**Who needs it, and why**
- Shipyards and steelwork yards weld frames and tanks too large to carry to a robot cell. Their own welders and fitters will drive it, set it up and repair it.

**Product**
- A stand-on battery cart that carries a six-axis arc welding arm to the work.

**Travel**
- Ready to drive: at most 3.6 m long, 1.6 m wide with the wheels straight, 2.3 m high and 1,900 kg.
- Turns within an outside radius of 3.6 m.
- Reaches 12 km/h and climbs a short 10% ramp.
- The driver's place carries 1,000 N.

**Welding**
- Reaches 1.8 m from the arm's upright axis, and seams up to 3.5 m above the floor.
- Carries 8 kg at the tool flange.
- Welds at 450 A with 1.2 mm steel wire from 300 x 103 mm spools with a 50.5 mm bore (EN ISO 544). Gas comes from the site.
- Gives one hour of arc time without mains.
- Workpieces are set down by crane and lie up to 10 mm off. The torch must still follow the joint within 0.5 mm.
- The cart must not rock while the arm moves.

**Charging**
- From flat in 12 hours, on a 230 V, 16 A outlet.

**Safety**
- The driver, and a welder standing away from the cart, can each stop arm, lifting gear and travel. One fault must not defeat the stop.

**Surroundings**
- Uneven concrete, grinding dust, spatter and knocks from passing loads.

**Volume, cost and maker**
- 60 a year.
- A middle-priced machine: cost matters, but lost working days matter more.
- The maker builds welded machinery in small numbers. Its tumbler takes only small pieces, so the edges of larger ones are dressed by hand.

## Design

**What the targets mean for the layout**

Two demands pull against each other: a torch at 3.5 m, and a machine that drives under 2.3 m. I start from an arm with links of 840 and 1,100 mm and a 195 mm elbow offset. It reaches 75 + 840 + √(1,100² + 195²) = 2,032 mm. With its foot at 720 mm the shoulder axis is at 1,170 mm, so the wrist tops out at 1,170 + 1,957 = 3,127 mm. For a torch held level that is 373 mm short.

**Getting the torch to 3.5 m**

A fixed pedestal 373 mm taller only just gets there, straight overhead. For about 1.2 m of sideways room it must be 780 mm taller. Even with the arm folded flat the machine then stands about 2.3 m high, at the limit, and is top-heavy to drive. With the torch pointing down, seams at floor level lie in reach only to 1.4 m, against 1.9 m from the low foot.

A telescopic mast with 400 mm of lift leaves the wrist only 0.3 m of sideways room at 3.5 m. One with 780 mm needs about 300 mm of guide overlap besides, so the arm's foot stands about 1.2 m up even when it is down. Its sliding guides would also take the arm's whole tilt, in grinding dust.

I choose a 900 mm boom that lies flat for travel. It swings through about 62 degrees and lifts 780 mm. At 3.5 m the wrist can then still stand √(1,957² − 1,550²) = 1,195 mm from the shoulder.

A link under the boom keeps the arm's pedestal level. Boom and link stay at least 148 mm apart, so a working tilt of 1,760 N m puts 1,760 / 0.148 = 12 kN into the link. Its two 60 x 12 bars take 6 kN each, against a buckling load of 22 kN each. The boom is a closed box of 5 to 8 mm plate, because an arm reaching sideways twists it.

The lift cylinder has a 63 mm bore and gives 37 kN at 120 bar. I estimate 320 kg at the boom's end. With the boom down and a 347 mm lever this asks 320 × 9.81 × 0.9 / 0.347 = 8 kN, and about 9 kN half way up, where the lever is shorter.

**Standing still on yard concrete**

On its tyres the cart would rock. If a tyre gives 1 mm per 250 N, a 1 kN m swing of the arm moves the torch about 5 mm. Four hydraulic jacks therefore carry the cart during welding. Each gives 12 MPa × 1,963 mm² = 23.6 kN, more than the whole cart's 16.7 kN.

The rear jacks stand 1,304 mm apart. The front ones, ahead of the axle and clear of the steered wheels, stand only 604 mm apart. Even if the centre of mass lay over the front pair, 1,500 kg × 9.81 × 0.29 m = 4.3 kN m would resist the arm's 1.76 kN m.

**Driving and steering**

A bought 48 V transaxle turns the rear wheels at 900 degrees/s, which is 15 km/h on 530 mm tyres. A 10% ramp with a driver needs about 2.1 kN. The peak of 450 N m a wheel gives 900 / 0.265 = 3.4 kN, for short climbs.

A hydrostatic unit under the wheel feeds a through-rod cylinder on the front axle: 1,572 mm² × 5 MPa = 7.9 kN. A column with a gearbox would need a shaft under the cabinet and past the lift, where four hoses pass easily. The steering arms splay outward, so the inner wheel turns 43 degrees and the outer 33.

**Six axes and what turns them**

J1 to J3 carry the tilting loads, so they get cycloidal reducers with their own angular contact bearings. J1 and J3 must pass cables through the middle, so their motors stand beside the axis and drive through a spur pair. J2's motor lies on its axis.

| Axis | Motor, N m × ratio × efficiency | Output, N m | Speed, degrees/s |
|---|---|---|---|
| J1 | 4.3 × 125.5 × 0.82 | 440 | 210 |
| J2 | 8.2 × 141 × 0.85 | 980 | 210 |
| J3 | 2.4 × 148 × 0.85 | 300 | 220 |
| J4 | 0.64 × 70 × 0.74 | 33 | 430 |
| J5 | 0.64 × 60 × 0.73 | 28 | 450 |
| J6 | 0.64 × 40 × 0.70 | 18 | 720 |

Holding the loaded arm straight out takes an estimated 950 N m at J2 and 250 at J3. J1 needs torque only to accelerate. I estimate 145 kg m² at full reach, so its 1,200 N m peak reaches top speed in about 0.44 s. J5 holds 8 kg up to 28 / 78.5 = 0.36 m from its axis.

**A wrist with room for the torch cable**

A torch cable outside the forearm would catch on the work and whip when J6 turns. It runs inside instead, through a 56 mm bore in J4's shaft and a 52 mm bore in the flange, and only arches over the wrist between them. Hypoid gears, and a bevel pair at the flange, leave these centres free. The hypoid pinions push with up to 2.4 kN, too much for a small motor's bearings, so each pinion has a double-row thrust bearing and a needle bearing of its own.

A laser seam finder on the torch looks 30 mm ahead of the wire. Phenolic plates and plastic sleeves keep the welding circuit off the arm.

**Making sixty a year**

Frame, boom and pedestal are laser-cut plate and sawn tube in S355 and S235, welded, with pin holes bored in line afterwards. The rails are 12 mm plate, so one cut outline gives axle seats, boom pivots and deck height. The cart's covers are 2 mm DC01, laser-cut and bent. Exposed edges of large sheets get a brushed 0.3 mm break, since they do not fit the tumbler.

Apart from the forearm's 6061 tube, the arm's hollow links are sand castings with 2 degrees of draft and 3 mm left for machining: A356 where they move, cast iron for the base. Wrist housings are machined from 6061, and spur gears, lift pins and kingpins from 42CrMo4. Four covers on the arm are moulded in ASA, with screw posts or ears and rounded corners in one piece.

**Power, leads and hoses**

Six 48 V, 120 Ah batteries fill two side bays and hold 34.6 kWh. At a full 500 A arc the bus carries 580 A, or 27.8 kW, which gives 1.24 hours. Two 120 mm² leads share that current. An inverter feeds the welder and six servo amplifiers.

The trunk to the arm has the welding cable in its middle and ten leads and hoses round it, about 41 mm across. It passes J1's 50 mm tube. A loose loop by the pedestal takes up the boom's travel. The lift's hoses turn in a loop at the cylinder's foot, where it moves least.

**Assembly and service**

The welded frame takes welder, inverter and cooler on its deck first, then axles and jacks, lift, batteries and cabinet. The arm is built on the bench and set down on two dowels and four M16 bolts. J1's motor comes out downward through a hatch in the pedestal, so the arm stays in place.

**Check against the brief**

The model that follows still lacks the second travel contactor, the torch cooler's relay, the baffles or mats for the cabinet's louvres and the slinging points that are named below. It may not be released until all four are in.

- Size: met. 3.20 m long, 1.43 m wide over the hub caps, about 2.04 m high.
- Mass: met, about 1,700 kg.
- Turning: met, about 3.4 m over the front mudguard, midway between the circles that the two front wheels aim for. On the wider of these it is √(3.01² + 1.89²) = 3.55 m, still within 3.6 m. At full lock a front tyre swings some 0.12 m outside its mudguard.
- Speed and ramp: met, 15 km/h and 3.4 kN for short climbs.
- Driver's place: met. Brackets that thin out to 8 mm and end 120 mm short of the tread's edge would see 125 N m / 970 mm³ = 129 MPa there, and about double with the driver at one corner. In S355 that would leave 355 / 258 = 1.4, too little for a driver jolted on rough concrete. A bare 5 mm tread of S235 beyond them would have no more in hand: 2 × 120 N m / 1,442 mm³ = 166 MPa at a corner, and 235 / 166 = 1.4. So the brackets are still 30 mm deep at their ends and run to 15 mm from the edge. If one of them carries the whole driver there, it sees most at its neck: 518 N m / 3,825 mm³ = 135 MPa, and 355 / 135 = 2.6. A heel on the edge, midway between the brackets, bends about 165 mm of the 6 mm tread: 82.5 N m / 990 mm³ = 83 MPa, and 235 / 83 = 2.8.
- Reach and height: met, 2.03 m, and 3.5 m with room to move. The raised arm stands 0.5 m further back, which costs forward reach.
- Payload: to be tested. J2 has little torque to spare, and at full reach the controller limits its acceleration to keep J1's bearing within 1,760 N m.
- Wire and spool: met. A 50 mm hub takes the 50.5 mm bore, with 105 mm for the spool's 103 mm and a guard 356 mm across inside, and the drive is for 1.2 mm wire.
- Gas: met, by an inlet at the cabinet's front and a hose to the feeder's valve.
- Current: not shown yet, even with pauses. Power source and torch give 500 A, but the 120 mm² welding leads carry only 390 A without a break. At 450 A the arc may burn (390 / 450)² = 75% of the time. The leads would overheat without such pauses, so at 450 A the processor allows 7.5 minutes of arc in any ten. In the middle of the trunk the cable cools worse than in free air, so its rating there, and with it the length of the pauses, has to be worked out.
- Arc time: met, 1.24 hours.
- Charging: missed, 12.6 hours. A 50 A charger would need 720 / 50 = 14.4 hours, and 60 A would leave no time for the slower end of the charge. The outlet gives 230 × 16 × 0.93 = 3.4 kW, or 67 A at the 51 V that 15 cells in series take. So a 70 A charger goes in, held to 16 A of mains. With the torch cooler at rest, processor and fan draw 2 A of this. The first 95% takes 684 / 65 = 10.5 hours, and the rest, at about half the current, 36 / 32.5 = 1.1 hours, which makes 11.6. But nothing switches the cooler off while the 24 V is on, as it is during charging, and its 260 W take another 5 A: 684 / 60 + 36 / 30 = 12.6 hours. A relay in the cooler's feed must open while the charger runs. Its place and the control of its coil have to be worked out.
- Following the joint within 0.5 mm: to be tested.
- Dust, spatter and knocks: to be tested. The cabinet's air enters by four filters, but leaves by open louvres. These need baffles or mats, which are not in the model yet.
- Rocking: to be tested, above all with the arm reaching back, since cabinet and transaxle lie behind the rear jacks. The load that then stays on the front jacks, with the boom raised, must be calculated first.
- Uneven concrete: to be tested. The front jacks reach 200 − 118 = 82 mm below the tyres, for lifting and dips together.
- Stops: missed. Two channels through the driver's button and the radio remote close the brakes and drop the contactors. Travel hangs on a single contactor, though: if that welds shut, the stop is defeated. A second one in series, ahead of the pump's as well, must drop whenever a stop is pressed. Its place on the mounting panel, its heavy leads and the control of its coil have to be worked out. Fault behaviour is to be tested.
- Cost: not costed, nor is the payback of four moulds at this volume or of building the arm ourselves.
- Lost working days: not shown. Repair times and a stock of spares are still to be settled.

Other trade-offs: the wide flange bore leaves no room for a standard tool pattern. Plugs close both posts: a lifting eye for 1.2 t on the right one could not lift the whole cart, and someone would hook a crane to it all the same. Slinging points for the 1.9 t that the brief allows have to be worked out. The rear jack guards clear the tyres by 18 mm.

design.py (build123d, millimetres) builds the pieces and their assembly, and ends with product, the parts list, where each made piece names the folder of its shop programs. Part 1 of 10:

FILE: design.py
"""Mobile arc welding robot: a six-axis hollow-wrist arm on the lift boom of a stand-on battery cart. The front is -x, the left side -y."""

import functools
import math
from bisect import bisect
from collections import namedtuple
from itertools import accumulate

from build123d import *


# Metric fasteners and fits
PITCH = {2.5: 0.45, 3: 0.5, 4: 0.7, 5: 0.8, 6: 1, 8: 1.25, 10: 1.5, 12: 1.75, 16: 2, 20: 2.5}
TAP_DRILL = {2.5: 2.05, 3: 2.5, 4: 3.3, 5: 4.2, 6: 5, 8: 6.8, 10: 8.5, 12: 10.2, 16: 14, 20: 17.5}
CLEAR = {2.5: 2.9, 3: 3.4, 4: 4.5, 5: 5.5, 6: 6.6, 8: 9, 10: 11, 12: 13.5, 16: 17.5}
CAP_HEAD = {2.5: 4.5, 3: 5.5, 4: 7, 5: 8.5, 6: 10, 8: 13, 10: 16, 12: 18, 16: 24}  # ISO 4762
BUTTON_HEAD = {4: (7.6, 2.2), 5: (9.5, 2.75), 6: (10.5, 3.3), 8: (14, 4.4)}  # ISO 7380
HEXAGON = {4: (7, 2.8, 3.2), 5: (8, 3.5, 4.7), 6: (10, 4, 5.2), 8: (13, 5.3, 6.8), 10: (16, 6.4, 8.4), 12: (18, 7.5, 10.8), 16: (24, 10, 14.8), 20: (30, 12.5, 18)}  # flats, head, nut
CIRCLIP = {16: (15.2, 1), 20: (19, 1.2), 25: (23.9, 1.2)}  # DIN 471: groove, thickness
DRILL_POINT = 140
LEAD_IN = 0.5
EDGE_BREAK = 0.3  # brushed onto the cut edges of sheet and plate that a hand meets, before welding and coating
PLAY = 0.04  # comes off a pilot or a pin that slides in
WIDE_PLAY = 0.1  # comes off the wide pilot of a housing, lid or tube
WELD_PLAY = 0.6  # end play between the cheeks of a welded fork
RING_FIT = 0.006  # interference at a bearing's ring: k5 on the shaft, M6 in the housing
SNUG = 0.02  # interference of a keyed hub or a key: m6, P9
TIGHT = 0.06  # interference of a bush, cup, plug or tube that is pressed in
PLUG_FIT = 0.09  # a ribbed plug is drawn at the root of its ribs
SEAL_FIT = 0.2  # a shaft seal's rubber jacket is this much over its bore
SHIM = 0.5  # takes up the end play of a bearing pair or a pin; its thickness is picked at assembly
SET_SCREW, GREASE_PLUG, KINGPIN_SCREW = (4, 5), (8, 8), (8, 16)  # ISO 4026
RIVET_NUT = {5: (7, 10, 1, 12, 5.5), 8: (11, 16, 1.5, 19, 8)}  # hole, head, its height, length under it, thread
BASE_DOWEL, SMALL_DOWEL = (12, 40), (5, 12)  # ISO 2338 m6, in reamed holes
DOWEL_SLOT = 1.5
STOCK = 3  # left on castings for machining
DRAFT = 2

# Wheels and steering
AXLE_X, AXLE_Z, WHEEL_Y, TYRE_W, RIM_D, RIM_OFFSET, RIM_T = 800, 265, 635, 130, 305, 35, 4
FRONT_PCD, REAR_PCD, HUB_PILOT, HUB_FLANGE_T = 100, 114.3, 64, 14
HUB_BEARING, HUB_BEARINGS_AT, HUB_SEAL = (30, 55, 17), (-10, 30), (40, 55, 7)  # 32006
HUB_NOSE = (60, 58.8, 4)  # diameter, groove and lip for the cap
HUB_THREAD, HUB_WASHER, CASTLE_NUT, SPLIT_PIN = (20, 1.5), (37, 3, 21), (22, 16, 28, 4.5), (4, 36)  # DIN 935: height, hexagon's height, crown, slot; ISO 1234
HUB_WASHER_AT = HUB_BEARINGS_AT[1] + HUB_BEARING[2]
HUB_NUT_AT = HUB_WASHER_AT + HUB_WASHER[1]
BEAM_W, BEAM_H, BEAM_WALL, BEAM_Y = 80, 100, 8, 525
KINGPIN_Y, KINGPIN_D, KINGPIN_LUG_W, KINGPIN_LUG_T = 585, 20, 56, 20
KNUCKLE_L, KNUCKLE_W, KNUCKLE_H, SPINDLE_COLLAR, LUG_T = 60, 40, BEAM_H - 4 - WELD_PLAY, 56, 15
SPINDLE_SHANK, SHANK_FIT = 40, 0.04
STEERING_ARM, ARM_SPLAY = 100, 35  # forward and outward of the kingpin: at full lock the inner wheel turns 43 degrees and the outer 33, on a radius of 2950
RAM_X, RAM_Z, RAM_EYE_Y, RAM_STROKE, TIE_PIN, TIE_T = -885, 247.5, 330, 61, 16, 12
GUARD_Y, GUARD_W, GUARD_TOP, GUARD_BOLT_Z, GUARD_BOLTS = 710, 150, 598, 566, 85
FRONT_STAY, REAR_STAY, STAY_W, STAY_T, STAY_Z = 15, -35, 200, 8, (520, 552)

# Frame
RAIL_Y, RAIL_T, FLOOR_Z, NOSE_X, BULKHEAD_X, BULKHEAD_T, DECK_Z, DECK_T, DECK_Y = 250, 12, 92, -1020, 1182, 8, 620, 6, 597
RAIL_OUT = RAIL_Y + RAIL_T
CROSS, CROSS_WALL, FRONT_CROSS, OUTRIGGER_Z, OUTRIGGER_Y = 100, 6, (-500, 165), 350, 600
BELLY, BELLY_T, AXLE_PAD_Z = (-440, 90), 5, 310
JACK_Z, JACK_CAP, JACK_CAP_W, REAR_JACK_X, REAR_STROKE = 190, 80, 104, 460, 300
TIE_ROD, TIE_ROD_PITCH = 10, (84, 60)  # the rods stand outside the mounting bolts
FRONT_JACK_X, FRONT_STROKE, JACK_PLATE_T = -975, 200, 12
FOOT_Z, JACK_GUARD = 118, (114, 172, 474)
JACK_GUARD_SCREWS = (195, 265)  # above the axle, where the tyre curves away and a key reaches them
HOSE_HOLE, JACK_BOLTS, LEAD_SLOT = 28, 50, (120, 40)  # the hole takes a socket on a G1/4 fitting

# Lift; the boom is drawn from its pivot, as it lies
PIVOT, BOOM, BOOM_ANGLE, BOOM_Y, BOOM_T, BOOM_TOP = (340, 577), 900, 2, 150, 8, 102
BOOM_BOTTOM, BOOM_BOTTOM_T, CYLINDER_SLOT = ((20, -100), (-880, -36)), 5, (-485, -130, 90)  # closes the boom to a box
LINK_OFFSET, LINK_Y, LINK_T = (-60, -220), 104, 12
LIFT_PIN, LIFT_BUSH, LIFT_TUBE = 40, (40, 44, 30, 52), 65
KEEPER, KEEPER_T, KEEPER_PITCH, KEEPER_SEAT, PIN_END = (80, 25), 6, 50, 13, 14  # axle holder DIN 15058
CYLINDER_FOOT, CYLINDER_HEAD, CYLINDER_PIN, EYE_W, LIFT_STROKE, EYE_LUG_T, EYE_REACH = (215, 165), (-440, 8), 25, 35, 285, 20, 50
LIFT_VALVE, LIFT_PORT_PITCH, LIFT_PORT_Y, LIFT_FITTING = (130, 210), 22, 53, (17, 18)  # along the barrel; the ports look toward its foot, where it moves least
PEDESTAL_X, PEDESTAL_Y, PEDESTAL_T, CHEEK_Y, CHEEK_T = (-905, -470), 200, 25, 180, 12
CLEANER_AT = (-565, 325)
HATCH = (-75, 75, -173, 45)

# Battery bays, about their middle
BAY_X, BAY_L, BAY_Y, BAY_CORNER, TRAY_T, TRAY_TOP, COVER_FOOT, LID_Y, LID_Z, LID_RIM, HOOD_Z, SHEET = -35, 800, 700, 25, 5, 245, 215, 458, 547, 45, 487, 2
BATTERY, BATTERY_PITCH, BATTERY_Y = (244, 390, 350), 252, 478
METER_X, METER_Y, METER_BOX, METER_DEPTH = -210, -550, 282, 136
METER_WAY = 80  # for four battery leads
HAND_HOLE = (355, -610, 90, 36)  # at each end of the lid: x, y, length, width
FUSE_HOLDER, CONTROL_FUSE_Y, CONTROL_FUSE_Z = (44, 130, 44), 12, 64  # and the terminal behind the control fuse

# Cabinet
CABINET_X, CABINET_Y, SKIRT_Z, SEAM_Z, SHOULDER_Z, BEVEL_Z, ROOF_Z, ROOF_SETBACK = (628, 1188), 600, 581, 973, 1109, 1213, 1253, 60
CABINET_MIDDLE, NAMEPLATE = sum(CABINET_X) / 2, (904, 893, 216, 128)
FAN, FAN_DEPTH, FAN_PITCH = 225, 80, 170
INTAKE_D, FILTER, FILTER_T, DUCT_L = 205, 230, 14, 26
PANEL_X, PANEL_T, PANEL_Y, PANEL_Z, PANEL_RIM, FOOT_ANGLE, FOOT_ANGLE_L = 1175, 5, 580, (635, 1100), 45, 45, 480

# Driver's station
POST, POST_WALL, POST_YS, POST_Z = 60, 4, (-567, -160), (180, 1270)
POST_X, STATION_Y = BULKHEAD_X + BULKHEAD_T + POST / 2, sum(POST_YS) / 2
STATION_W = POST_YS[1] - POST_YS[0] - POST
PLATFORM_Z, PLATFORM_PIN, PLATFORM_FOLD, TREAD, TREAD_Z, TREAD_T, BRACKET_T = 260, 20, 90, (160, 580), -10, 6, 8
COLUMN_X, SHELF_Z, SHELF_T, STEERING_WHEEL_Z, STEERING_WHEEL_D = 1390, 1022, 8, 1425, 340
BACK_X, BACK_Z, BACK_D, BACK_END, HANDRAIL_Z, HANDLE_Z, HANDLE_X, HANDRAIL_X, SMALL_TUBE = 1950, 1105, 51, -590, 1205, (738, 1107), 1300, 1815, 20
PAD_Y, PAD_W, PAD_H = -440, 260, 160
PEDAL_X, PEDAL_Z, PEDAL_TRAVEL = 1275, 440, 23
STRUT_T, STRUT_Y = 8, POST_YS[1] + POST / 2 + RIVET_NUT[8][2]
PLATFORM_PIN_L, BACK_Y = STATION_W + 2 * POST + WELD_PLAY, STRUT_Y - STRUT_T - BACK_D / 2

# Arm: axes and pose
J1_X, MOUNT_Z = -695, 720
J2_OUT, J2_UP, LOWER_ARM, J4_UP, FOREARM, FLANGE_OUT = 75, 450, 840, 195, 1100, 75
LOWER_ARM_ANGLE, FOREARM_ANGLE, WRIST_ANGLE, TORCH_ANGLE = 34, 2.5, 132, 120
LOWER_ARM_Y = 135  # the lower arm's inner face

# Servo motors; the flange lies on z = 0 and the shaft points to +z
Servo = namedtuple("Servo", "stator stack air_gap windings body flange flange_t pcd screw pilot out_d out key front rear seal brake brake_t brake_pcd tie tie_pcd socket lead_way")
J1_SERVO = Servo(115, 25, 66, 10, 132, 162, 12, 145, 8, 80, 20, 34, 6, (25, 52, 15), (17, 40, 12), (25, 40, 7), 100, 30, 86, 4, 123, 20, 4)
J2_SERVO = J1_SERVO._replace(stack=50)
J3_SERVO = Servo(85, 23, 48, 8, 98, 128, 10, 115, 6, 60, 12, 34, 4, (15, 35, 11), (12, 32, 10), (15, 26, 7), 72, 26, 60, 3, 91.5, 12, 3.5)
WRIST_SERVO = Servo(50, 24, 28, 5, 61, 78, 7, 70, 4, 36, 9, 22, 3, (10, 26, 8), (8, 22, 7), (10, 22, 7), 40, 16, 33, 2.5, 55, 12, 2.5)
SERVO_PILOT_H, SERVO_WALL, SERVO_SPIGOT, CAP_WALL = 3, 7, 4, 4
FRICTION_T, PLUG_NUT = 1.5, 3  # the brake's friction plate, and what a plug's nut adds to its thread
SET_SCREW_AT, BEVEL_SCREW_AT = 11, 40
ENCODER_D, ENCODER_T, ENCODER_PCD, ENCODER_BORE = 36, 12, 30, 6
KEY_LENGTH = {2: 8, 3: 10, 4: 10, 5: 14, 6: 20}
KEY_DEPTH = {2: 1.2, 3: 1.8, 4: 2.5, 5: 3, 6: 3.5}  # in the shaft, DIN 6885

# Cycloidal reducers; the case's flange seats on z = 0 and the output looks to +z
Reducer = namedtuple("Reducer", "flange body below flange_t above case_pcd case_screw carrier out_pcd out_screw out_count bore")
J1_REDUCER = Reducer(222, 182, 24, 24, 46, 204, 10, 156, 122, 10, 8, 57)
J2_REDUCER = Reducer(208, 170, 30, 22, 47, 190, 10, 146, 108, 12, 12, 24)
J3_REDUCER = Reducer(182, 146, 20, 20, 43, 166, 8, 124, 94, 8, 12, 43)
CARRIER_PILOT = 3
MODULE, BACKLASH, GEAR_T = 1.5, 0.08, 16
J1_TEETH, J1_PINION, J3_TEETH, J3_PINION = 108, 28, 77, 19
J1_CENTRES, J3_CENTRES = MODULE * (J1_TEETH + J1_PINION) / 2, MODULE * (J3_TEETH + J3_PINION) / 2
J1_RATIO, J2_RATIO, J3_RATIO, J4_RATIO, J5_RATIO, J6_HYPOID, J6_BEVEL = 32.54, 141, 36.57, 70, 60, 20, 2
J1_TUBE, J3_TUBE = 55, 40

# Base and turret, from the mounting face
FOOT, FOOT_T, FOOT_BOLTS = 343, 20, 290
COLLAR_D, COLLAR_Z, BELL_D = 262, 275, 330
BASE_WALL, BASE_INLET_WALL = 9, 10
J1_SEAT, J1_MOTOR_Z, J1_GEAR_Z = 232, 170, 188
J1_BOSS, J1_POCKET = 148, (52, 39)
BASE_BOX_Y, BASE_COVER_Y, BASE_COVER_W, BASE_COVER_H = -200, -250, 330, 206
NECK_D, NECK_Z, NECK_TOP, NECK_PAD_Y = 244, J1_SEAT + J1_REDUCER.above, 312, -136
SHOULDER_D, MOTOR_FACE_Y, CABLE_EXIT_Z = 250, -10, 348
SHOULDER_WEB = 86  # the web under the shoulder is as deep as the drum, and J2's peak torque bends it with 14 MPa
J2_SEAT_Y = LOWER_ARM_Y - J2_REDUCER.above
COVER_WALL, COVER_FILLET, MOULD_DRAFT = 3, 1.5, 1
SHUT_OFF = 8  # the base cover's side walls rise so steeply from its face: they clear the foot bolts, and the mould shuts on that slope
J2_COVER = (-88, 88, -104, 100, 220)  # from the axis: x, x, z, z and its length
J3_COVER = (-28, 146, -96, 36, 172)
J4_COVER = (-163, -45, 14, 200, 158)
J2_DOME, J3_DOME, J4_DOME = (J2_COVER, 44, 26), (J3_COVER, 22, 16), (J4_COVER, 50, 30)  # with the radii of corner and edge

# Lower arm: x toward the elbow, y backward, z outward from its inner face; a row is (x, y, y, z, z)
ARM_ROWS = [(30, -100, 104, 5, 92), (140, -74, 94, 5, 94), (245, -48, 102, 5, 92), (420, 10, 148, 5, 86), (590, 40, 168, 5, 80), (720, 22, 178, 5, 76), (800, -24, 164, 5, 74), (880, -40, 84, 8, 66)]
ARM_WALL, ARM_PARTING, HUB_FLOOR, ARM_ROOM_END = 7, 22, 24, (872, -32, 76, 15, 58)
J2_HUB_D, J2_HUB_H, J3_HUB_D, J3_HUB_H, J3_BOSS_D, J3_BOSS_H = 244, 102, 204, 82, 150, 45
CORE_HOLES, CORE_HOLE_D = [(215, 22), (700, 100)], 56

# Elbow: x backward from J3; along the forearm, sizes count forward from J3
ELBOW_D, J3_MOTOR_ANGLE = 192, 25
J3_SEAT_Y = LOWER_ARM_Y - J3_BOSS_H - J3_REDUCER.above
GEAR_CASE_D, GEAR_CASE_BACK, GEAR_CASE_CONE, GEAR_CASE_FRONT, NOSE_D = 246, 52, 94, 188, 146
J4_LID_D, J4_LID_BORE, J4_LID_PCD, J4_LID_BACK = 192, 168, 181, 34
J4_FRONT, J4_REAR, J4_FRONT_AT, J4_REAR_AT = (110, 126, 8), (70, 90, 10), 168, 46  # thin-section bearings
J4_GEAR_AT, J4_PINION_AT, J4_OFFSET, J4_MOTOR_Y, J4_GEAR_PCD, J4_BORE = 82, 104, 57, -100, 88, 56
TUBE_D, TUBE_FROM, TUBE_TO, TUBE_BORE, SPIGOT_D, SPIGOT_L = 125, 191, 620, 107, 110, 46
HEAD_D, HEAD_L, SIDE_ARM_TO, SIDE_ARM_Y, MOUTH_D = 134, 195, 960, 85, 76
SIDE_ARM_ROWS = [(14, -56, 0, -36, 36), (70, -98, -8, -58, 58), (130, -124, -20, -69, 69), (195, -130, -36, -70, 70), (250, -130, -40, -70, 70), (346, -130, -40, -70, 70)]
SIDE_ROOM_ROWS = [(26, -50, 0, -28, 28), (70, -89, -12, -49, 49), (130, -115, -28, -61, 61), (195, -120, -46, -63, 63), (250, -120, -50, -63, 63), (385, -120, -50, -63, 63)]

# Wrist: z forward from the wrist centre, x up
WRIST_BACK, WRIST_FLANGE_T, WRIST_CASE_D, WRIST_CASE_Y, WRIST_LID_Y = SIDE_ARM_TO - FOREARM, 14, 124, 67, 116
J5_RECESS, HAND_PILOT = 5, 3  # centre the J5 bearing in the case, and the hand on the hypoid wheel
WRIST_BORE, WRIST_LID_PCD, PINION_WAY = 96, 110, 17
J5_MOTOR, J6_MOTOR = (31, 83), (-31, 87)
J5_BEARING, J5_ROLLER_PCD, J5_OUTER_PCD, J5_INNER_PCD, J5_SINK, J5_LAND = (55, 120, 15), 85, 105, 65, 5.4, 76  # bolted crossed roller bearing
HAND_D, HAND_FLAT, HAND_BACK, HAND_FRONT = 100, WRIST_CASE_Y - J5_BEARING[2], -38, 54
J6_BEARING, J6_BEARING_AT, J6_CAP_PCD, J6_CAP_T = (70, 86, 8), 46, 93, 11
FLANGE_D, FLANGE_BORE, FLANGE_PCD, J6_SHAFT_D = 78, 52, 66, 60
J4_PINION, WRIST_PINION = (116, 38), (120, 33)  # whole length and length of the teeth, from the motor's flange
# Each hypoid pinion runs in two bearings of its own. A double-row angular contact bearing, clamped at both rings, takes the thrust (2.4 kN at most) both ways,
# so that none reaches the motor, and a needle bearing behind the teeth takes the side force (2 kN at most). A shim sets the mesh.
THRUST_BEARING, THRUST_AT, PINION_NUT = (17, 35, 14), 16, (28, 5, 1)  # 3003, C 9.2 kN, C0 6.2 kN; KM 3: diameter, height, pitch
NEEDLE_BEARING, J4_NEEDLE_AT, WRIST_NEEDLE_AT, J4_HOUSING_T = (15, 21, 12), 53, 73, 34  # HK 1512, C0 9.4 kN
THRUST_END = THRUST_AT + THRUST_BEARING[2]
IDLER_BEARING, IDLER_END_BEARING, IDLER_AT, J6_WHEEL_AT = (15, 35, 11), (15, 28, 7), 56, 96.5  # 6202, C0 3.7 kN under 2.1, and 6902
IDLER_END_AT = WRIST_LID_Y - 3

# Welding gear on the arm: the feeder from J3, the spool from the arm's mounting face, the torch from the flange
FEEDER_X, FEEDER_L, FEEDER_W, FEEDER_Z, FEEDER_H, FEEDER_T, FEEDER_LID_T, FEEDER_ARM_END = 260, 314, 176, 122, 203, 3, 1.5, 615
SPOOL_X, SPOOL_Y, SPOOL_Z, SPOOL_GUARD_D, SPOOL_GUARD_W, SPOOL_SEAM = 150, -250, 501, 360, 122, 104
SPOOL_SEAT, SPOOL_W = 15, 103
# The wire leaves on a tangent to its winding (210 to 290 across) and runs straight through a window of the guard into the guide, which stands at the spool's mid width
WIRE_ANGLE, WIRE_TANGENT, GUIDE_REACH, GUIDE_L, GUIDE_TAB = 50, 115, 278, 85, (22, 46)  # the tab's edges, below and above the guide
WIRE_WINDOW = (8, 68, 66)  # direction, length, width
BRACKET_PLATE, BRACKET_BEND = 8, 15
SPOOL_THREAD = (44, 18, 3)  # the hub takes a 300 x 103 spool with a 50.5 bore (EN ISO 544)
DRIVE_INSULATOR_T, TORCH_INSULATOR_T = 12, 8  # keep the welding circuit off the arm
TORCH_D, TORCH_BODY, NECK_STRAIGHT, NECK_BENT, TORCH_BEND = 56, 245, 70, 150, 22
LASER, LASER_Z, LASER_TILT = (36, 48), (128, 236), 11  # it looks past the gas nozzle, at the seam 30 ahead of the wire
SIGNAL_PLUG = (40, 22)  # length before and behind the feeder's wall
# Units in the cabinet: length, width, height
WELDER_SIZE, INVERTER_SIZE, COOLER_SIZE = (290, 500, 480), (290, 260, 240), (240, 250, 420)
AMPLIFIER_SIZE, PROCESSOR_SIZE, SUPPLY_SIZE, RESISTOR_SIZE = (70, 160, 150), (180, 160, 80), (100, 160, 60), (60, 160, 40)
TRACTION_SIZE, CHARGER_SIZE, CONTACTOR_SIZE, FUSES_SIZE = (210, 150, 80), (260, 150, 90), (50, 90, 85), (40, 90, 85)
DISTRIBUTOR_SIZE, FUSE_WAYS, FUSE_PITCH, WAY_TERMINAL_Y, FEED_TERMINAL_Y = (90, 60, 50), 7, 12, 20, -21
DC_LINK_Y, DC_LINK_PITCH, PLUG_H = 26, 20, 12
NEGATIVE_PITCH, EARTH_PITCH, BAR_STUDS, BAR_H = 32, 16, 6, 34
BOARD, BOARD_T, BOARD_STANDOFF, TERMINAL_Y, SUPPLY_TERMINAL_X = (110, 70), 1.6, 10, 28, -35

# ---- Modelling aids

X, Y, Z = Vector(1, 0, 0), Vector(0, 1, 0), Vector(0, 0, 1)
OVER = Rot(180, 0, 0)
UP = (Align.CENTER, Align.CENTER, Align.MIN)
DOWN = (Align.CENTER, Align.CENTER, Align.MAX)
Seat = namedtuple("Seat", "floor size height fit", defaults=[False])  # a machined face or bore: a diameter or an outline, cleared from its floor up


def spot(point, way=Z):
    """A place whose z points along way."""
    return Plane(point, x_dir=Y if abs(way.X) > 0.99 else X - way * way.X, z_dir=way).location


def spots(points, way=Z):
    return [spot(point, way) for point in points]


def ring(centre, pcd, count, start=0):
    return [centre * Pos(*polar(pcd / 2, start + 360 * k / count)) for k in range(count)]


def radial(z, d, count, start=0):
    """Places round a cylinder about z, looking outward."""
    return [Rot(0, 0, start + 360 * k / count) * spot((d / 2, 0, z), X) for k in range(count)]


def grid(centre, xs, ys):
    return [centre * Pos(x, y) for x in xs for y in ys]


def raised(places, height):
    return [at * Pos(0, 0, height) for at in places]


def within(frames, places):
    return [frame * at for frame in (frames if isinstance(frames, list) else [frames]) for at in places]


def polar(r, angle):
    return r * math.cos(math.radians(angle)), r * math.sin(math.radians(angle))


def both(size):
    return -size, size


def steps(first, pitch, count):
    return [first + pitch * k for k in range(count)]


def outline(points):
    """A face through (x, y) or (x, y, corner radius)."""
    corners, path = [Vector(*p[:2]) for p in points], []
    for k, here in enumerate(corners):
        a, b = (corners[k - 1] - here).normalized(), (corners[(k + 1) % len(corners)] - here).normalized()
        r, angle = points[k][2] if len(points[k]) > 2 else 0, math.radians(a.get_angle(b)) / 2
        path.append((here + a * (r / math.tan(angle)), here + (a + b).normalized() * (r / math.sin(angle) - r), here + b * (r / math.tan(angle))) if r else (here,))
    arcs = [Edge.make_three_point_arc(*p) for p in path if len(p) == 3]
    lines = [Edge.make_line(p[-1], q[0]) for p, q in zip(path, path[1:] + path[:1]) if (p[-1] - q[0]).length > 1e-6]
    face = Face(Wire(arcs + lines))
    return face if face.normal_at().Z > 0 else -face


def oblong(x0, x1, y0, y1, r=0):
    return [(x0, y0, r), (x1, y0, r), (x1, y1, r), (x0, y1, r)]


def strip(points, t, r):
    """The section of a bent sheet: it lies to the left of the points; r, or a point's third number, is the inside radius."""
    corners, near, far = [Vector(*p[:2]) for p in points], [], []
    for k, here in enumerate(corners):
        ways = [(b - a).normalized() for a, b in zip(corners, corners[1:])][max(k - 1, 0):k + 1]
        a, b = Z.cross(ways[0]), Z.cross(ways[-1])
        inside, left = points[k][2] if len(points[k]) > 2 else r, a.cross(b).Z > 0
        other = here + (a + b) * (t / (1 + a.dot(b)))
        near.append((here.X, here.Y, (inside + t * left) * (len(ways) - 1)))
        far.append((other.X, other.Y, (inside + t * (not left)) * (len(ways) - 1)))
    return outline(near + far[::-1])


def folded(points, spans, t, r):
    """A bent sheet like strip(), whose width changes: spans gives its lowest and highest z at each point."""
    corners = [Vector(*p) for p in points]
    ways = [(b - a).normalized() for a, b in zip(corners, corners[1:])]
    turns = [0, *(math.asin(a.cross(b).Z) for a, b in zip(ways, ways[1:])), 0]
    backs = [(r + t * (turn > 0)) * math.tan(abs(turn) / 2) for turn in turns]
    with BuildPart(mode=Mode.PRIVATE) as sheet:
        for k, way in enumerate(ways):
            a, b = corners[k] + way * backs[k], corners[k + 1] - way * backs[k + 1]
            extrude(Face(Wire.make_polygon([a + Z * spans[k][0], b + Z * spans[k + 1][0], b + Z * spans[k + 1][1], a + Z * spans[k][1]])), t, dir=Z.cross(way))
            if backs[k + 1] > 0.01:
                turn, left = turns[k + 1], Z.cross(way)
                edge = Face(Wire.make_polygon([b + Z * spans[k + 1][0], b + Z * spans[k + 1][1], b + left * t + Z * spans[k + 1][1], b + left * t + Z * spans[k + 1][0]]))
                revolve(edge, Axis(b + left * (r + t if turn > 0 else -r), Z * turn), math.degrees(abs(turn)))
    return sheet.part


def tray(length, width, ends, sides, t, r=0):
    """A sheet on z = 0 with four flanges bent up: ends high across x, sides high along it; the inside radius is t, if r is not more."""
    r = max(r, t)
    for turn, (across, along, high) in zip((0, 90), ((length, width, ends), (width, length, sides))):
        plane = Plane.XZ.rotated((0, 0, turn))
        extrude(plane * strip([(-across / 2, high), (-across / 2, 0), (across / 2, 0), (across / 2, high)], t, r), along / 2 - 1.5 * t - r, both=True)
        for x in (-across / 2, across / 2 - t):
            extrude(plane * outline(oblong(x, x + t, 2 * t + r, high)), along / 2 - t - 0.2, both=True)


def half(points):
    """The half section of a round piece about z, through (diameter, z), (diameter, z, chamfer) or (diameter, z, -radius)."""
    corners, path = [Vector(p[0] / 2, p[1]) for p in points], []
    for k, here in enumerate(corners):
        edge = points[k][2] if len(points[k]) > 2 else 0
        ends = [here + (other - here).normalized() * edge for other in (corners[k - 1], corners[(k + 1) % len(corners)])]
        path += [(end.X, end.Y) for end in ends] if edge > 0 else [(here.X, here.Y, -edge)]
    return Plane.XZ * outline(path)


def side(y=0):
    """The upright plane at y that is drawn in x and z; it is extruded toward -y."""
    return Plane.XZ.offset(-y)


def plate(points, y0, y1, mode=Mode.ADD):
    """An upright plate, drawn in x and z, from y0 to y1."""
    extrude(side(y1) * outline(points), y1 - y0, mode=mode)


def across(points, y, way=Y):
    """Places at (x, z) on the upright plane at y."""
    return spots([(x, y, z) for x, z in points], way)


def put(shape, places, mode=Mode.ADD):
    with Locations(*places):
        add(shape, mode=mode)


def block(x0, x1, y0, y1, z0, z1, r=0, mode=Mode.ADD):
    extrude(Plane.XY.offset(z0) * outline(oblong(x0, x1, y0, y1, r)), z1 - z0, mode=mode)


def post(places, d, length, mode=Mode.ADD):
    """Round bars from each place, up its z or, with a negative length, down."""
    with Locations(*places):
        Cylinder(d / 2, abs(length), align=UP if length > 0 else DOWN, mode=mode)


def drill(places, d, length):
    post(places, d, length, Mode.SUBTRACT)


def tap(places, d, depth):
    """Blind tapped holes down from each place, drilled three pitches deeper."""
    core, deep = TAP_DRILL[d], depth + 3 * PITCH[d]
    tip = deep + core / 2 / math.tan(math.radians(DRILL_POINT / 2))
    put(Solid.revolve(half([(0, 0), (d, 0), (d, -depth), (core, -depth), (core, -deep), (0, -tip)]), 360, Axis.Z), places, Mode.SUBTRACT)


def ream(places, d, depth):
    """Blind holes for dowels, down from each place; the drill goes 2 deeper."""
    tip = depth + 2 + d / 2 / math.tan(math.radians(DRILL_POINT / 2))
    put(Solid.revolve(half([(0, 0), (d, 0), (d, -depth - 2), (0, -tip)]), 360, Axis.Z), places, Mode.SUBTRACT)


def tapped(places, d, depth, pitch=None, male=False):
    """The threads of a bought piece, down from each place."""
    return [{"male": male, "d": d, "pitch": pitch or PITCH[d], "from": listed(at.position), "to": listed((at * Pos(0, 0, -depth)).position)} for at in places]


def listed(vector):
    return [round(float(v), 4) + 0 for v in vector]


def slots(places, length, width, depth):
    put(Solid.extrude(outline(oblong(*both(length / 2), *both(width / 2), width / 2)), (0, 0, -depth)), places, Mode.SUBTRACT)


def break_edges(sheet, t, size, but=()):
    """Breaks the outline and the cut-outs of a sheet of that thickness on both sides; round holes, and the edges of the faces in but."""
    narrow = [face for face in sheet.faces() if face.area < t * sum(edge.length for edge in face.edges()) / 2]
    cut = [face for face in narrow if any(abs(edge.length - t) < 0.01 for edge in face.edges())]
    rims = {edge for face in cut for edge in face.edges() if not edge.is_closed}
    if size:
        chamfer([edge for face in sheet.faces() if face not in (*cut, *but) for edge in face.edges() if edge in rims], size)


def dowel_slot(first, second, d, depth):
    """The slot for the second dowel of a pair, down from its place."""
    toward = Plane(second.position, x_dir=first.position - second.position, z_dir=Plane(second).z_dir).location
    return Seat(toward * Pos(0, 0, -depth), oblong(*both((d + DOWEL_SLOT) / 2), *both(d / 2), d / 2), depth)


def machine(seats):
    """Cuts the seats; a bore that fits gets a lead-in."""
    for floor, size, height, fit in seats:
        if isinstance(size, list):
            cut = Solid.extrude(outline(size), (0, 0, height))
        else:
            mouth = [(size, height - LEAD_IN), (size + 2 * LEAD_IN, height)] if fit else [(size, height)]
            cut = Solid.revolve(half([(0, 0), (size, 0), *mouth, (0, height)]), 360, Axis.Z)
        put(cut, [floor], Mode.SUBTRACT)


def drum(at, d, low, high, edge):
    """A cast barrel, widest at the parting, from low to high along the z of at."""
    slope = 2 * math.tan(math.radians(DRAFT))
    put(Solid.revolve(half([(0, low), (d + slope * low, low, -edge), (d, 0), (d - slope * high, high, -edge), (0, high)]), 360, Axis.Z), [at])


def pad(plane, points, low, high, mode=Mode.ADD):
    """A cast boss of that outline at the parting, with draft to both sides."""
    for length in (low, high):
        if length:
            extrude(plane * outline(points), abs(length), dir=plane.z_dir * math.copysign(1, length), taper=DRAFT, mode=mode)


def section(x, y0, y1, z0, z1, n, mid, slope):
    """The outline across x: y0 to y1 wide at height mid, z0 to z1 high; n (above, below) is 2 for an ellipse, 6 for nearly square."""
    y, wide, edges = (y0 + y1) / 2, (y1 - y0) / 2, []
    for high, power in zip((z1 - mid, z0 - mid), n):
        lean = min(slope * abs(high), 0.6 * wide)
        turns = [k * math.pi / 400 for k in range(401)]
        rise = [abs(math.sin(t)) ** (2 / power) if 0 < k < 400 else 0 for k, t in enumerate(turns)]
        fine = [(y + (wide - lean * r) * math.copysign(abs(math.cos(t)) ** (2 / power), math.cos(t)), mid + high * r) for t, r in zip(turns, rise)]
        run = [0, *accumulate(map(math.dist, fine, fine[1:]))]
        marks = [(bisect(run, s := run[-1] * k / 12) - 1, s) for k in range(1, 12)]
        between = [[a + (b - a) * (s - run[i]) / (run[i + 1] - run[i]) for a, b in zip(fine[i], fine[i + 1])] for i, s in marks]
        ways = [Vector(0, -lean, way * high).normalized() * (run[-1] / 12) for way in (1, -1)]
        edges.append(Edge.make_spline([Vector(x, *p) for p in (fine[0], *between, fine[-1])], ways, parameters=list(range(13)), scale=False))
    return Wire(edges)


def even(rows, count):
    """Rows at even steps, on curves that pass through the given ones and never overshoot them."""
    gaps = [math.hypot(b[0] - a[0], max(abs(v - u) for u, v in zip(a[1:], b[1:]))) for a, b in zip(rows, rows[1:])]
    rates = [[(v - u) / h for u, v in zip(a, b)] for a, b, h in zip(rows, rows[1:], gaps)]
    slopes = [rates[0], *([2 * p * q / (p + q) if p * q > 0 else 0 for p, q in zip(a, b)] for a, b in zip(rates, rates[1:])), rates[-1]]
    for i in range(count):
        s, k = i * sum(gaps) / (count - 1), 0
        while k < len(gaps) - 1 and s > gaps[k]:
            s, k = s - gaps[k], k + 1
        t, h = s / gaps[k], gaps[k]
        yield [(1 + 2 * t) * (1 - t) ** 2 * a + t * (1 - t) ** 2 * h * p + t * t * (3 - 2 * t) * b + t * t * (t - 1) * h * q for a, b, p, q in zip(rows[k], rows[k + 1], slopes[k], slopes[k + 1])]


def flowing(rows, n, mid, count=16):
    """A smooth solid along x through rows (x, y0, y1, z0, z1), parted at z = mid."""
    return Solid.make_loft([section(*row, n, mid, math.tan(math.radians(DRAFT))) for row in even(rows, count)])


def teeth(module, count, backlash):
    """The outline of a 20 degree involute spur gear, with a tooth on +x."""
    pitch = module * count / 2
    base, tip, root = pitch * math.cos(math.radians(20)), pitch + module, pitch - 1.25 * module
    involute = lambda r: math.degrees(math.tan(a := math.acos(min(base / r, 1))) - a)
    wide = lambda r: math.degrees((math.pi * module / 2 - backlash) / 2 / pitch) + involute(pitch) - involute(r)
    start, edges = max(base, root), []
    for turn in steps(0, 360 / count, count):
        for way in (-1, 1):
            edges.append(Edge.make_three_point_arc(*(polar(r, turn + way * wide(r)) for r in (start, (start + tip) / 2, tip))))
            if start > root:
                edges.append(Edge.make_line(*(polar(r, turn + way * wide(r)) for r in (root, start))))
        edges.append(Edge.make_line(polar(tip, turn - wide(tip)), polar(tip, turn + wide(tip))))
        edges.append(Edge.make_line(polar(root, turn + wide(root)), polar(root, turn + 360 / count - wide(root))))
    return Face(Wire(edges))


# ---- Frames and hole patterns

SIDES, HANDS = (-1, 1), ("left", "right")
FRONT_WHEELS, REAR_WHEELS = ([spot((x, way * WHEEL_Y, AXLE_Z), Y * way) for way in SIDES] for x in both(AXLE_X))
KNUCKLES = [Pos(-AXLE_X, way * KINGPIN_Y, AXLE_Z) for way in SIDES]
KINGPIN_LUGS = [at * Rot(0, 0, 90 - 90 * way) * Pos(0, 0, z) for z in (BEAM_H / 2, -BEAM_H / 2 - KINGPIN_LUG_T) for at, way in zip(KNUCKLES, SIDES)]
KINGPIN_LOCK = spot((0, 0, KINGPIN_LUG_T / 2), X)
FRONT_STUDS, REAR_STUDS = ring(Pos(0, 0, RIM_OFFSET), FRONT_PCD, 4, 45), ring(Pos(0, 0, RIM_OFFSET), REAR_PCD, 5, 35)
SPLIT_PIN_HOLES = radial(HUB_NUT_AT + CASTLE_NUT[1] + 2.5, CASTLE_NUT[2], 4)[:2]
RAM, TRANSAXLE = Pos(RAM_X, 0, RAM_Z), Pos(AXLE_X, 0, AXLE_Z)
RAM_PINS, ARM_PINS = [Pos(RAM_X, y, RAM_Z) for y in both(RAM_EYE_Y)], [Pos(-AXLE_X - STEERING_ARM, y, RAM_Z) for y in both(KINGPIN_Y + ARM_SPLAY)]
TIE_LENGTH = (ARM_PINS[0].position - RAM_PINS[0].position).length
TIE_LINKS = [Plane(a.position + Z * (LUG_T / 2 + 0.1), x_dir=b.position - a.position, z_dir=Z).location for a, b in zip(RAM_PINS, ARM_PINS)]
RAM_HOLES = spots([(-AXLE_X - BEAM_W / 2 - RAM_X, y, 45) for y in steps(-194, 24, 4) + steps(122, 24, 4)], -X)
AXLE_PAD_HOLES = grid(Pos(), both(62), [0, 36])
AXLE_PADS = [Pos(AXLE_X, way * (RAIL_OUT + 28), AXLE_PAD_Z) * Rot(0, 0, 90 - 90 * way) for way in SIDES]
STAYS = [Pos(x, 0, 0) * Rot(0, 0, 90 + 90 * way) for x in (FRONT_STAY - AXLE_X, REAR_STAY + AXLE_X) for way in SIDES]
STAY_HOLES = across([(x, z) for x in both(70) for z in STAY_Z], -RAIL_OUT, -Y)
FRONT_GUARD_BOLTS, REAR_GUARD_BOLTS = ([(x, GUARD_BOLT_Z) for x in steps(first - GUARD_BOLTS, GUARD_BOLTS, count)] for first, count in ((FRONT_STAY, 3), (REAR_STAY, 2)))
FRONT_JACKS, REAR_JACKS = ([Pos(x, way * (y + JACK_CAP / 2), JACK_Z) * Rot(0, 0, 90 + 90 * way) for way in SIDES] for x, y in ((FRONT_JACK_X, RAIL_OUT), (REAR_JACK_X, OUTRIGGER_Y + JACK_PLATE_T)))
LEAD_SLOTS, HOSE_WAY = [(x, 450) for x in steps(BAY_X - BATTERY_PITCH, BATTERY_PITCH, 2)], spot((BULKHEAD_X + BULKHEAD_T, POST_YS[1] + 80, 540), X)
JACK_GUARD_HOLES = [spot((way * (JACK_GUARD[0] / 2 - SHEET), (JACK_CAP + JACK_PLATE_T) / 2, z), X * way) for way in SIDES for z in JACK_GUARD_SCREWS]

NOSE = polar(BOOM, 180 - BOOM_ANGLE)
BOOM_AT = Pos(PIVOT[0], 0, PIVOT[1])
LINK_AT = BOOM_AT * Pos(LINK_OFFSET[0], 0, LINK_OFFSET[1])
FRAME_PINS = [at * spot((0, 0, 0), Y) for at in (BOOM_AT, LINK_AT)]
NOSE_PINS = [at * spot((NOSE[0], 0, NOSE[1]), Y) for at in (BOOM_AT, LINK_AT)]
CYLINDER_PINS = across([CYLINDER_FOOT, (PIVOT[0] + CYLINDER_HEAD[0], PIVOT[1] + CYLINDER_HEAD[1])], 0)
CYLINDER_WAY = CYLINDER_PINS[1].position - CYLINDER_PINS[0].position
CYLINDER = spot(CYLINDER_PINS[0].position, CYLINDER_WAY.normalized())
LIFT_PORTS = grid(Pos(0, LIFT_PORT_Y, LIFT_VALVE[0]), both(LIFT_PORT_PITCH / 2), [0])
EYE_LUGS = [Pos(pin.position + Y * way * (EYE_W + EYE_LUG_T + WELD_PLAY) / 2) * Rot(0, 0, turn) for pin, turn in zip(CYLINDER_PINS, (0, 180)) for way in SIDES]
LONG_TUBE, SHORT_TUBE = (2 * (y - 2 - SHIM) - PLAY for y in (RAIL_Y, CHEEK_Y))  # a shim at each end leaves 0.04 of end play
BOTTOM_WAY = Vector(BOOM_BOTTOM[0][0] - BOOM_BOTTOM[1][0], 0, BOOM_BOTTOM[0][1] - BOOM_BOTTOM[1][1])
BOTTOM_AT = BOOM_AT * Plane((BOOM_BOTTOM[0][0], 0, BOOM_BOTTOM[0][1]), x_dir=BOTTOM_WAY, y_dir=Y).location
POWER_PACK, VALVE_BLOCK = Pos(-190, -110, FLOOR_Z + BELLY_T), Pos(-190, 140, FLOOR_Z + BELLY_T)
PACK_HOLES, VALVE_HOLES = grid(OVER, both(41), both(40)), grid(OVER, both(140), both(25))
CLEANER, CLEANER_HOLES = Pos(*CLEANER_AT, MOUNT_Z), grid(OVER, both(55), both(55))
HATCH_HOLES = grid(Pos(J1_X, 0, MOUNT_Z - PEDESTAL_T) * OVER, both(86), (-25, 150))
WORK_CLAMP = Pos(230, -122, PIVOT[1] + BOOM_TOP + 6)

BAYS = [Pos(BAY_X, 0, 0) * Rot(0, 0, 90 + 90 * way) for way in SIDES]
BATTERIES = grid(Pos(0, -BATTERY_Y, FLOOR_Z + TRAY_T), steps(-BATTERY_PITCH, BATTERY_PITCH, 3), [0])
BATTERY_HOLES = grid(OVER, [0], both(160))
COVER_HOLES, HOOD_HOLES = ([spot((way * (BAY_L / 2 - SHEET), -y, (COVER_FOOT + TRAY_TOP) / 2), X * way) for way in SIDES for y in ys] for ys in ((480, 540), (290, 430)))
METER = spot((METER_X, METER_Y, LID_Z + METER_BOX / 2), -Y)
METER_FACE = METER * Pos(0, 0, METER_DEPTH + SHEET)
METER_FEET = grid(spot((0, SHEET - METER_BOX / 2, METER_DEPTH / 2), Y), both(115), both(40))
METER_OUTLET = spot((0, SHEET - METER_BOX / 2, 50), Y)
METER_FACE_HOLES = [spot((way * METER_BOX / 2, y, METER_DEPTH - 11), X * way) for way in SIDES for y in both(95)]
METERS, LAMPS, ISOLATOR = grid(Pos(), both(45), [67]), grid(Pos(), both(45), [11]), Pos(-101, -93)
METER_SCREWS = grid(Pos(0, 0, -SHEET) * OVER, both(32), [0])
MAIN_CONTACTOR, MAIN_FUSE, SHUNT = (Pos(x, 0, SHEET) for x in (0, -90, 90))
UNIT_FEET = grid(OVER, [0], both(30))

HOOD_SCREWS = [(836, SEAM_Z + 11), (1050, SEAM_Z + 11)]
NAMEPLATE_HOLES = across([(NAMEPLATE[0] + x, NAMEPLATE[1] + z) for x in both(NAMEPLATE[2] / 2 - 9) for z in both(NAMEPLATE[3] / 2 - 9)], -CABINET_Y, -Y)
CABINET_FEET = [Pos(CABINET_MIDDLE, way * (CABINET_Y - SHEET), DECK_Z) * Rot(0, 0, 90 + 90 * way) for way in SIDES]
CABINET_FOOT_HOLES = grid(Pos(0, 28), both(200), [0])
CABINET_INLET, CABINET_OUTLET = spot((CABINET_X[0], -100, 910), -X), spot((CABINET_X[1], STATION_Y, 925), X)
CABINET_FAN = spot((CABINET_X[0] + SHEET, -430, 800), X)
INTAKES = spots([(CABINET_X[0], y, z) for y, z in ((-430, 800), (-110, 738), (165, 800), (415, 800))], -X)  # for cooler, inverter and two for the welder
FAN_HOLES = grid(OVER, both(FAN_PITCH / 2), both(FAN_PITCH / 2))
GAS_INLET, MAINS_INLET, MAINS_HOLES = spot((CABINET_X[0], 0, 940), -X), spot((1040, CABINET_Y, 730), Y), grid(Pos(), both(30), both(30))
MAINS_BREAKER = spot((970, CABINET_Y, 760), Y)  # outside, by the inlet
EARTH_STUDS = [Pos(1090, -440, DECK_Z), *across([(1090, 760), (1075, 1020)], SHEET - CABINET_Y), BOOM_AT * Pos(-280, 110, BOOM_TOP + 6), Pos(-492, 60, MOUNT_Z)]
DECK_WAYS, PEDAL_WAY = grid(Pos(1010, 0, DECK_Z), [0], both(150)), Pos(1118, -530, DECK_Z)
PANEL = Plane((PANEL_X, 0, 0), x_dir=-Y, z_dir=-X).location
PANEL_HOLES = grid(Pos(), both(PANEL_Y - 20), (680, 930))
ROOF = Pos(0, -450, ROOF_Z)
BEACON, REMOTE = ROOF * Pos(902, 0), ROOF * Pos(800, 0)

PLATFORM = Pos(POST_X, STATION_Y, PLATFORM_Z)
PLATFORM_MAGNET = spot((BULKHEAD_X + BULKHEAD_T, STATION_Y, 585), X)
COLUMN = Pos(COLUMN_X, STATION_Y, SHELF_Z)
COLUMN_HOLES = ring(Pos(), 82, 4, 45)
DRIVER_STOP, DRIVE_SWITCH, MODE_SWITCH = grid(Pos(1310, STATION_Y, SHELF_Z), [0], (-130, 130, 85))
# The presence sensor looks at the driver's ankles, under the edge of the folded tread; the platform switch senses that tread
PRESENCE_SENSOR, PLATFORM_SWITCH = spots([(BULKHEAD_X + BULKHEAD_T, STATION_Y - 100, z) for z in (365, 560)], X)
HANDLE_PATH = [(POST_X - POST / 2 + POST_WALL, POST_YS[0], HANDLE_Z[0]), *((HANDLE_X, POST_YS[0], z) for z in HANDLE_Z), (POST_X - POST / 2 + POST_WALL, POST_YS[0], HANDLE_Z[1])]
BACK_PATH = [(POST_X + POST / 2, BACK_Y, BACK_Z), (BACK_X, BACK_Y, BACK_Z), (BACK_X, BACK_END, BACK_Z)]
HANDRAIL_PATH = [(POST_X + POST / 2, BACK_Y, HANDRAIL_Z), (HANDRAIL_X, BACK_Y, HANDRAIL_Z), (HANDRAIL_X, BACK_Y, BACK_Z + BACK_D / 2)]
HOOP_PATH = [(BACK_X, y, z) for y, z in zip((PAD_Y - PAD_W / 2,) * 2 + (PAD_Y + PAD_W / 2,) * 2, (BACK_Z + BACK_D / 2, HANDRAIL_Z + 20, HANDRAIL_Z + 20, BACK_Z + BACK_D / 2))]
BACK_PLATE, PAD_HOLES = spot((BACK_X - BACK_D / 2 - 5, PAD_Y, BACK_Z), -X), grid(OVER, both(80), both(50))
STRUT_ENDS = [(POST_X, 1060), (1790, 992)]
PEDAL = Pos(PEDAL_X, POST_YS[0] - POST / 2 - RIVET_NUT[8][2], PEDAL_Z)
PEDAL_BRACKET_HOLES, PEDAL_HOLES = across([(POST_X - PEDAL_X, z) for z in (-50, 20)], 0, -Y), across([(0, -40), (0, 26)], 0, -Y)
STRUT = Plane((STRUT_ENDS[0][0], STRUT_Y, STRUT_ENDS[0][1]), x_dir=(STRUT_ENDS[1][0] - STRUT_ENDS[0][0], 0, STRUT_ENDS[1][1] - STRUT_ENDS[0][1]), y_dir=Y).location
KINGPIN_GRIP, TIE_GRIP, EYE_GRIP = BEAM_H + 2 * KINGPIN_LUG_T + WELD_PLAY, LUG_T + TIE_T + 0.1 + 2 * SHIM, EYE_W + 2 * EYE_LUG_T + WELD_PLAY + 2 * SHIM
FRAME_GRIP, NOSE_GRIP = 2 * RAIL_OUT, 2 * (CHEEK_Y + CHEEK_T)
FRAME_KEEPERS, NOSE_KEEPERS = (across([(at.position.X, at.position.Z + KEEPER_SEAT + KEEPER[1] / 2) for at in pins], -grip / 2, -Y) for pins, grip in ((FRAME_PINS, FRAME_GRIP), (NOSE_PINS, NOSE_GRIP)))
KEEPER_HOLES = grid(Pos(), both(KEEPER_PITCH / 2), [0])
TIE_PINS = raised(ARM_PINS + RAM_PINS, (TIE_T + 0.1) / 2)
GUIDES = grid(BOOM_AT * Pos(0, 0, BOOM_TOP + 6), (-400, -160), [0])
GUIDE_HOLES = grid(Pos(), [0], both(70))


def jack_height(stroke):
    return stroke + 108


def jack_ports(stroke):
    return across([(0, z) for z in (20, jack_height(stroke) - 20)], JACK_CAP / 2)


def jack_holes(stroke):
    return across([(x, z) for x in both(JACK_BOLTS / 2) for z in (20, jack_height(stroke) - 20)], JACK_CAP / 2)

ARM = Pos(J1_X, 0, MOUNT_Z)
LOWER = ARM * Pos(-J2_OUT, 0, J2_UP) * Rot(0, -LOWER_ARM_ANGLE, 0)
ELBOW = LOWER * Pos(LOWER_ARM, 0, 0) * Rot(0, LOWER_ARM_ANGLE + FOREARM_ANGLE, 0)
J4_AXIS = Pos(0, 0, J4_UP) * Rot(0, -90, 0)
FORE = ELBOW * J4_AXIS
WRIST = FORE * Pos(0, 0, FOREARM)
HAND = WRIST * Rot(0, -WRIST_ANGLE, 0)
TOOL = HAND * Pos(0, 0, FLANGE_OUT) * Rot(0, 0, TORCH_ANGLE)
HEAD = FORE * Plane((0, 0, TUBE_TO), x_dir=Z, z_dir=X).location

J1_MOTOR, J1_CASE = Pos(0, -J1_CENTRES, J1_MOTOR_Z), Pos(0, 0, J1_SEAT)
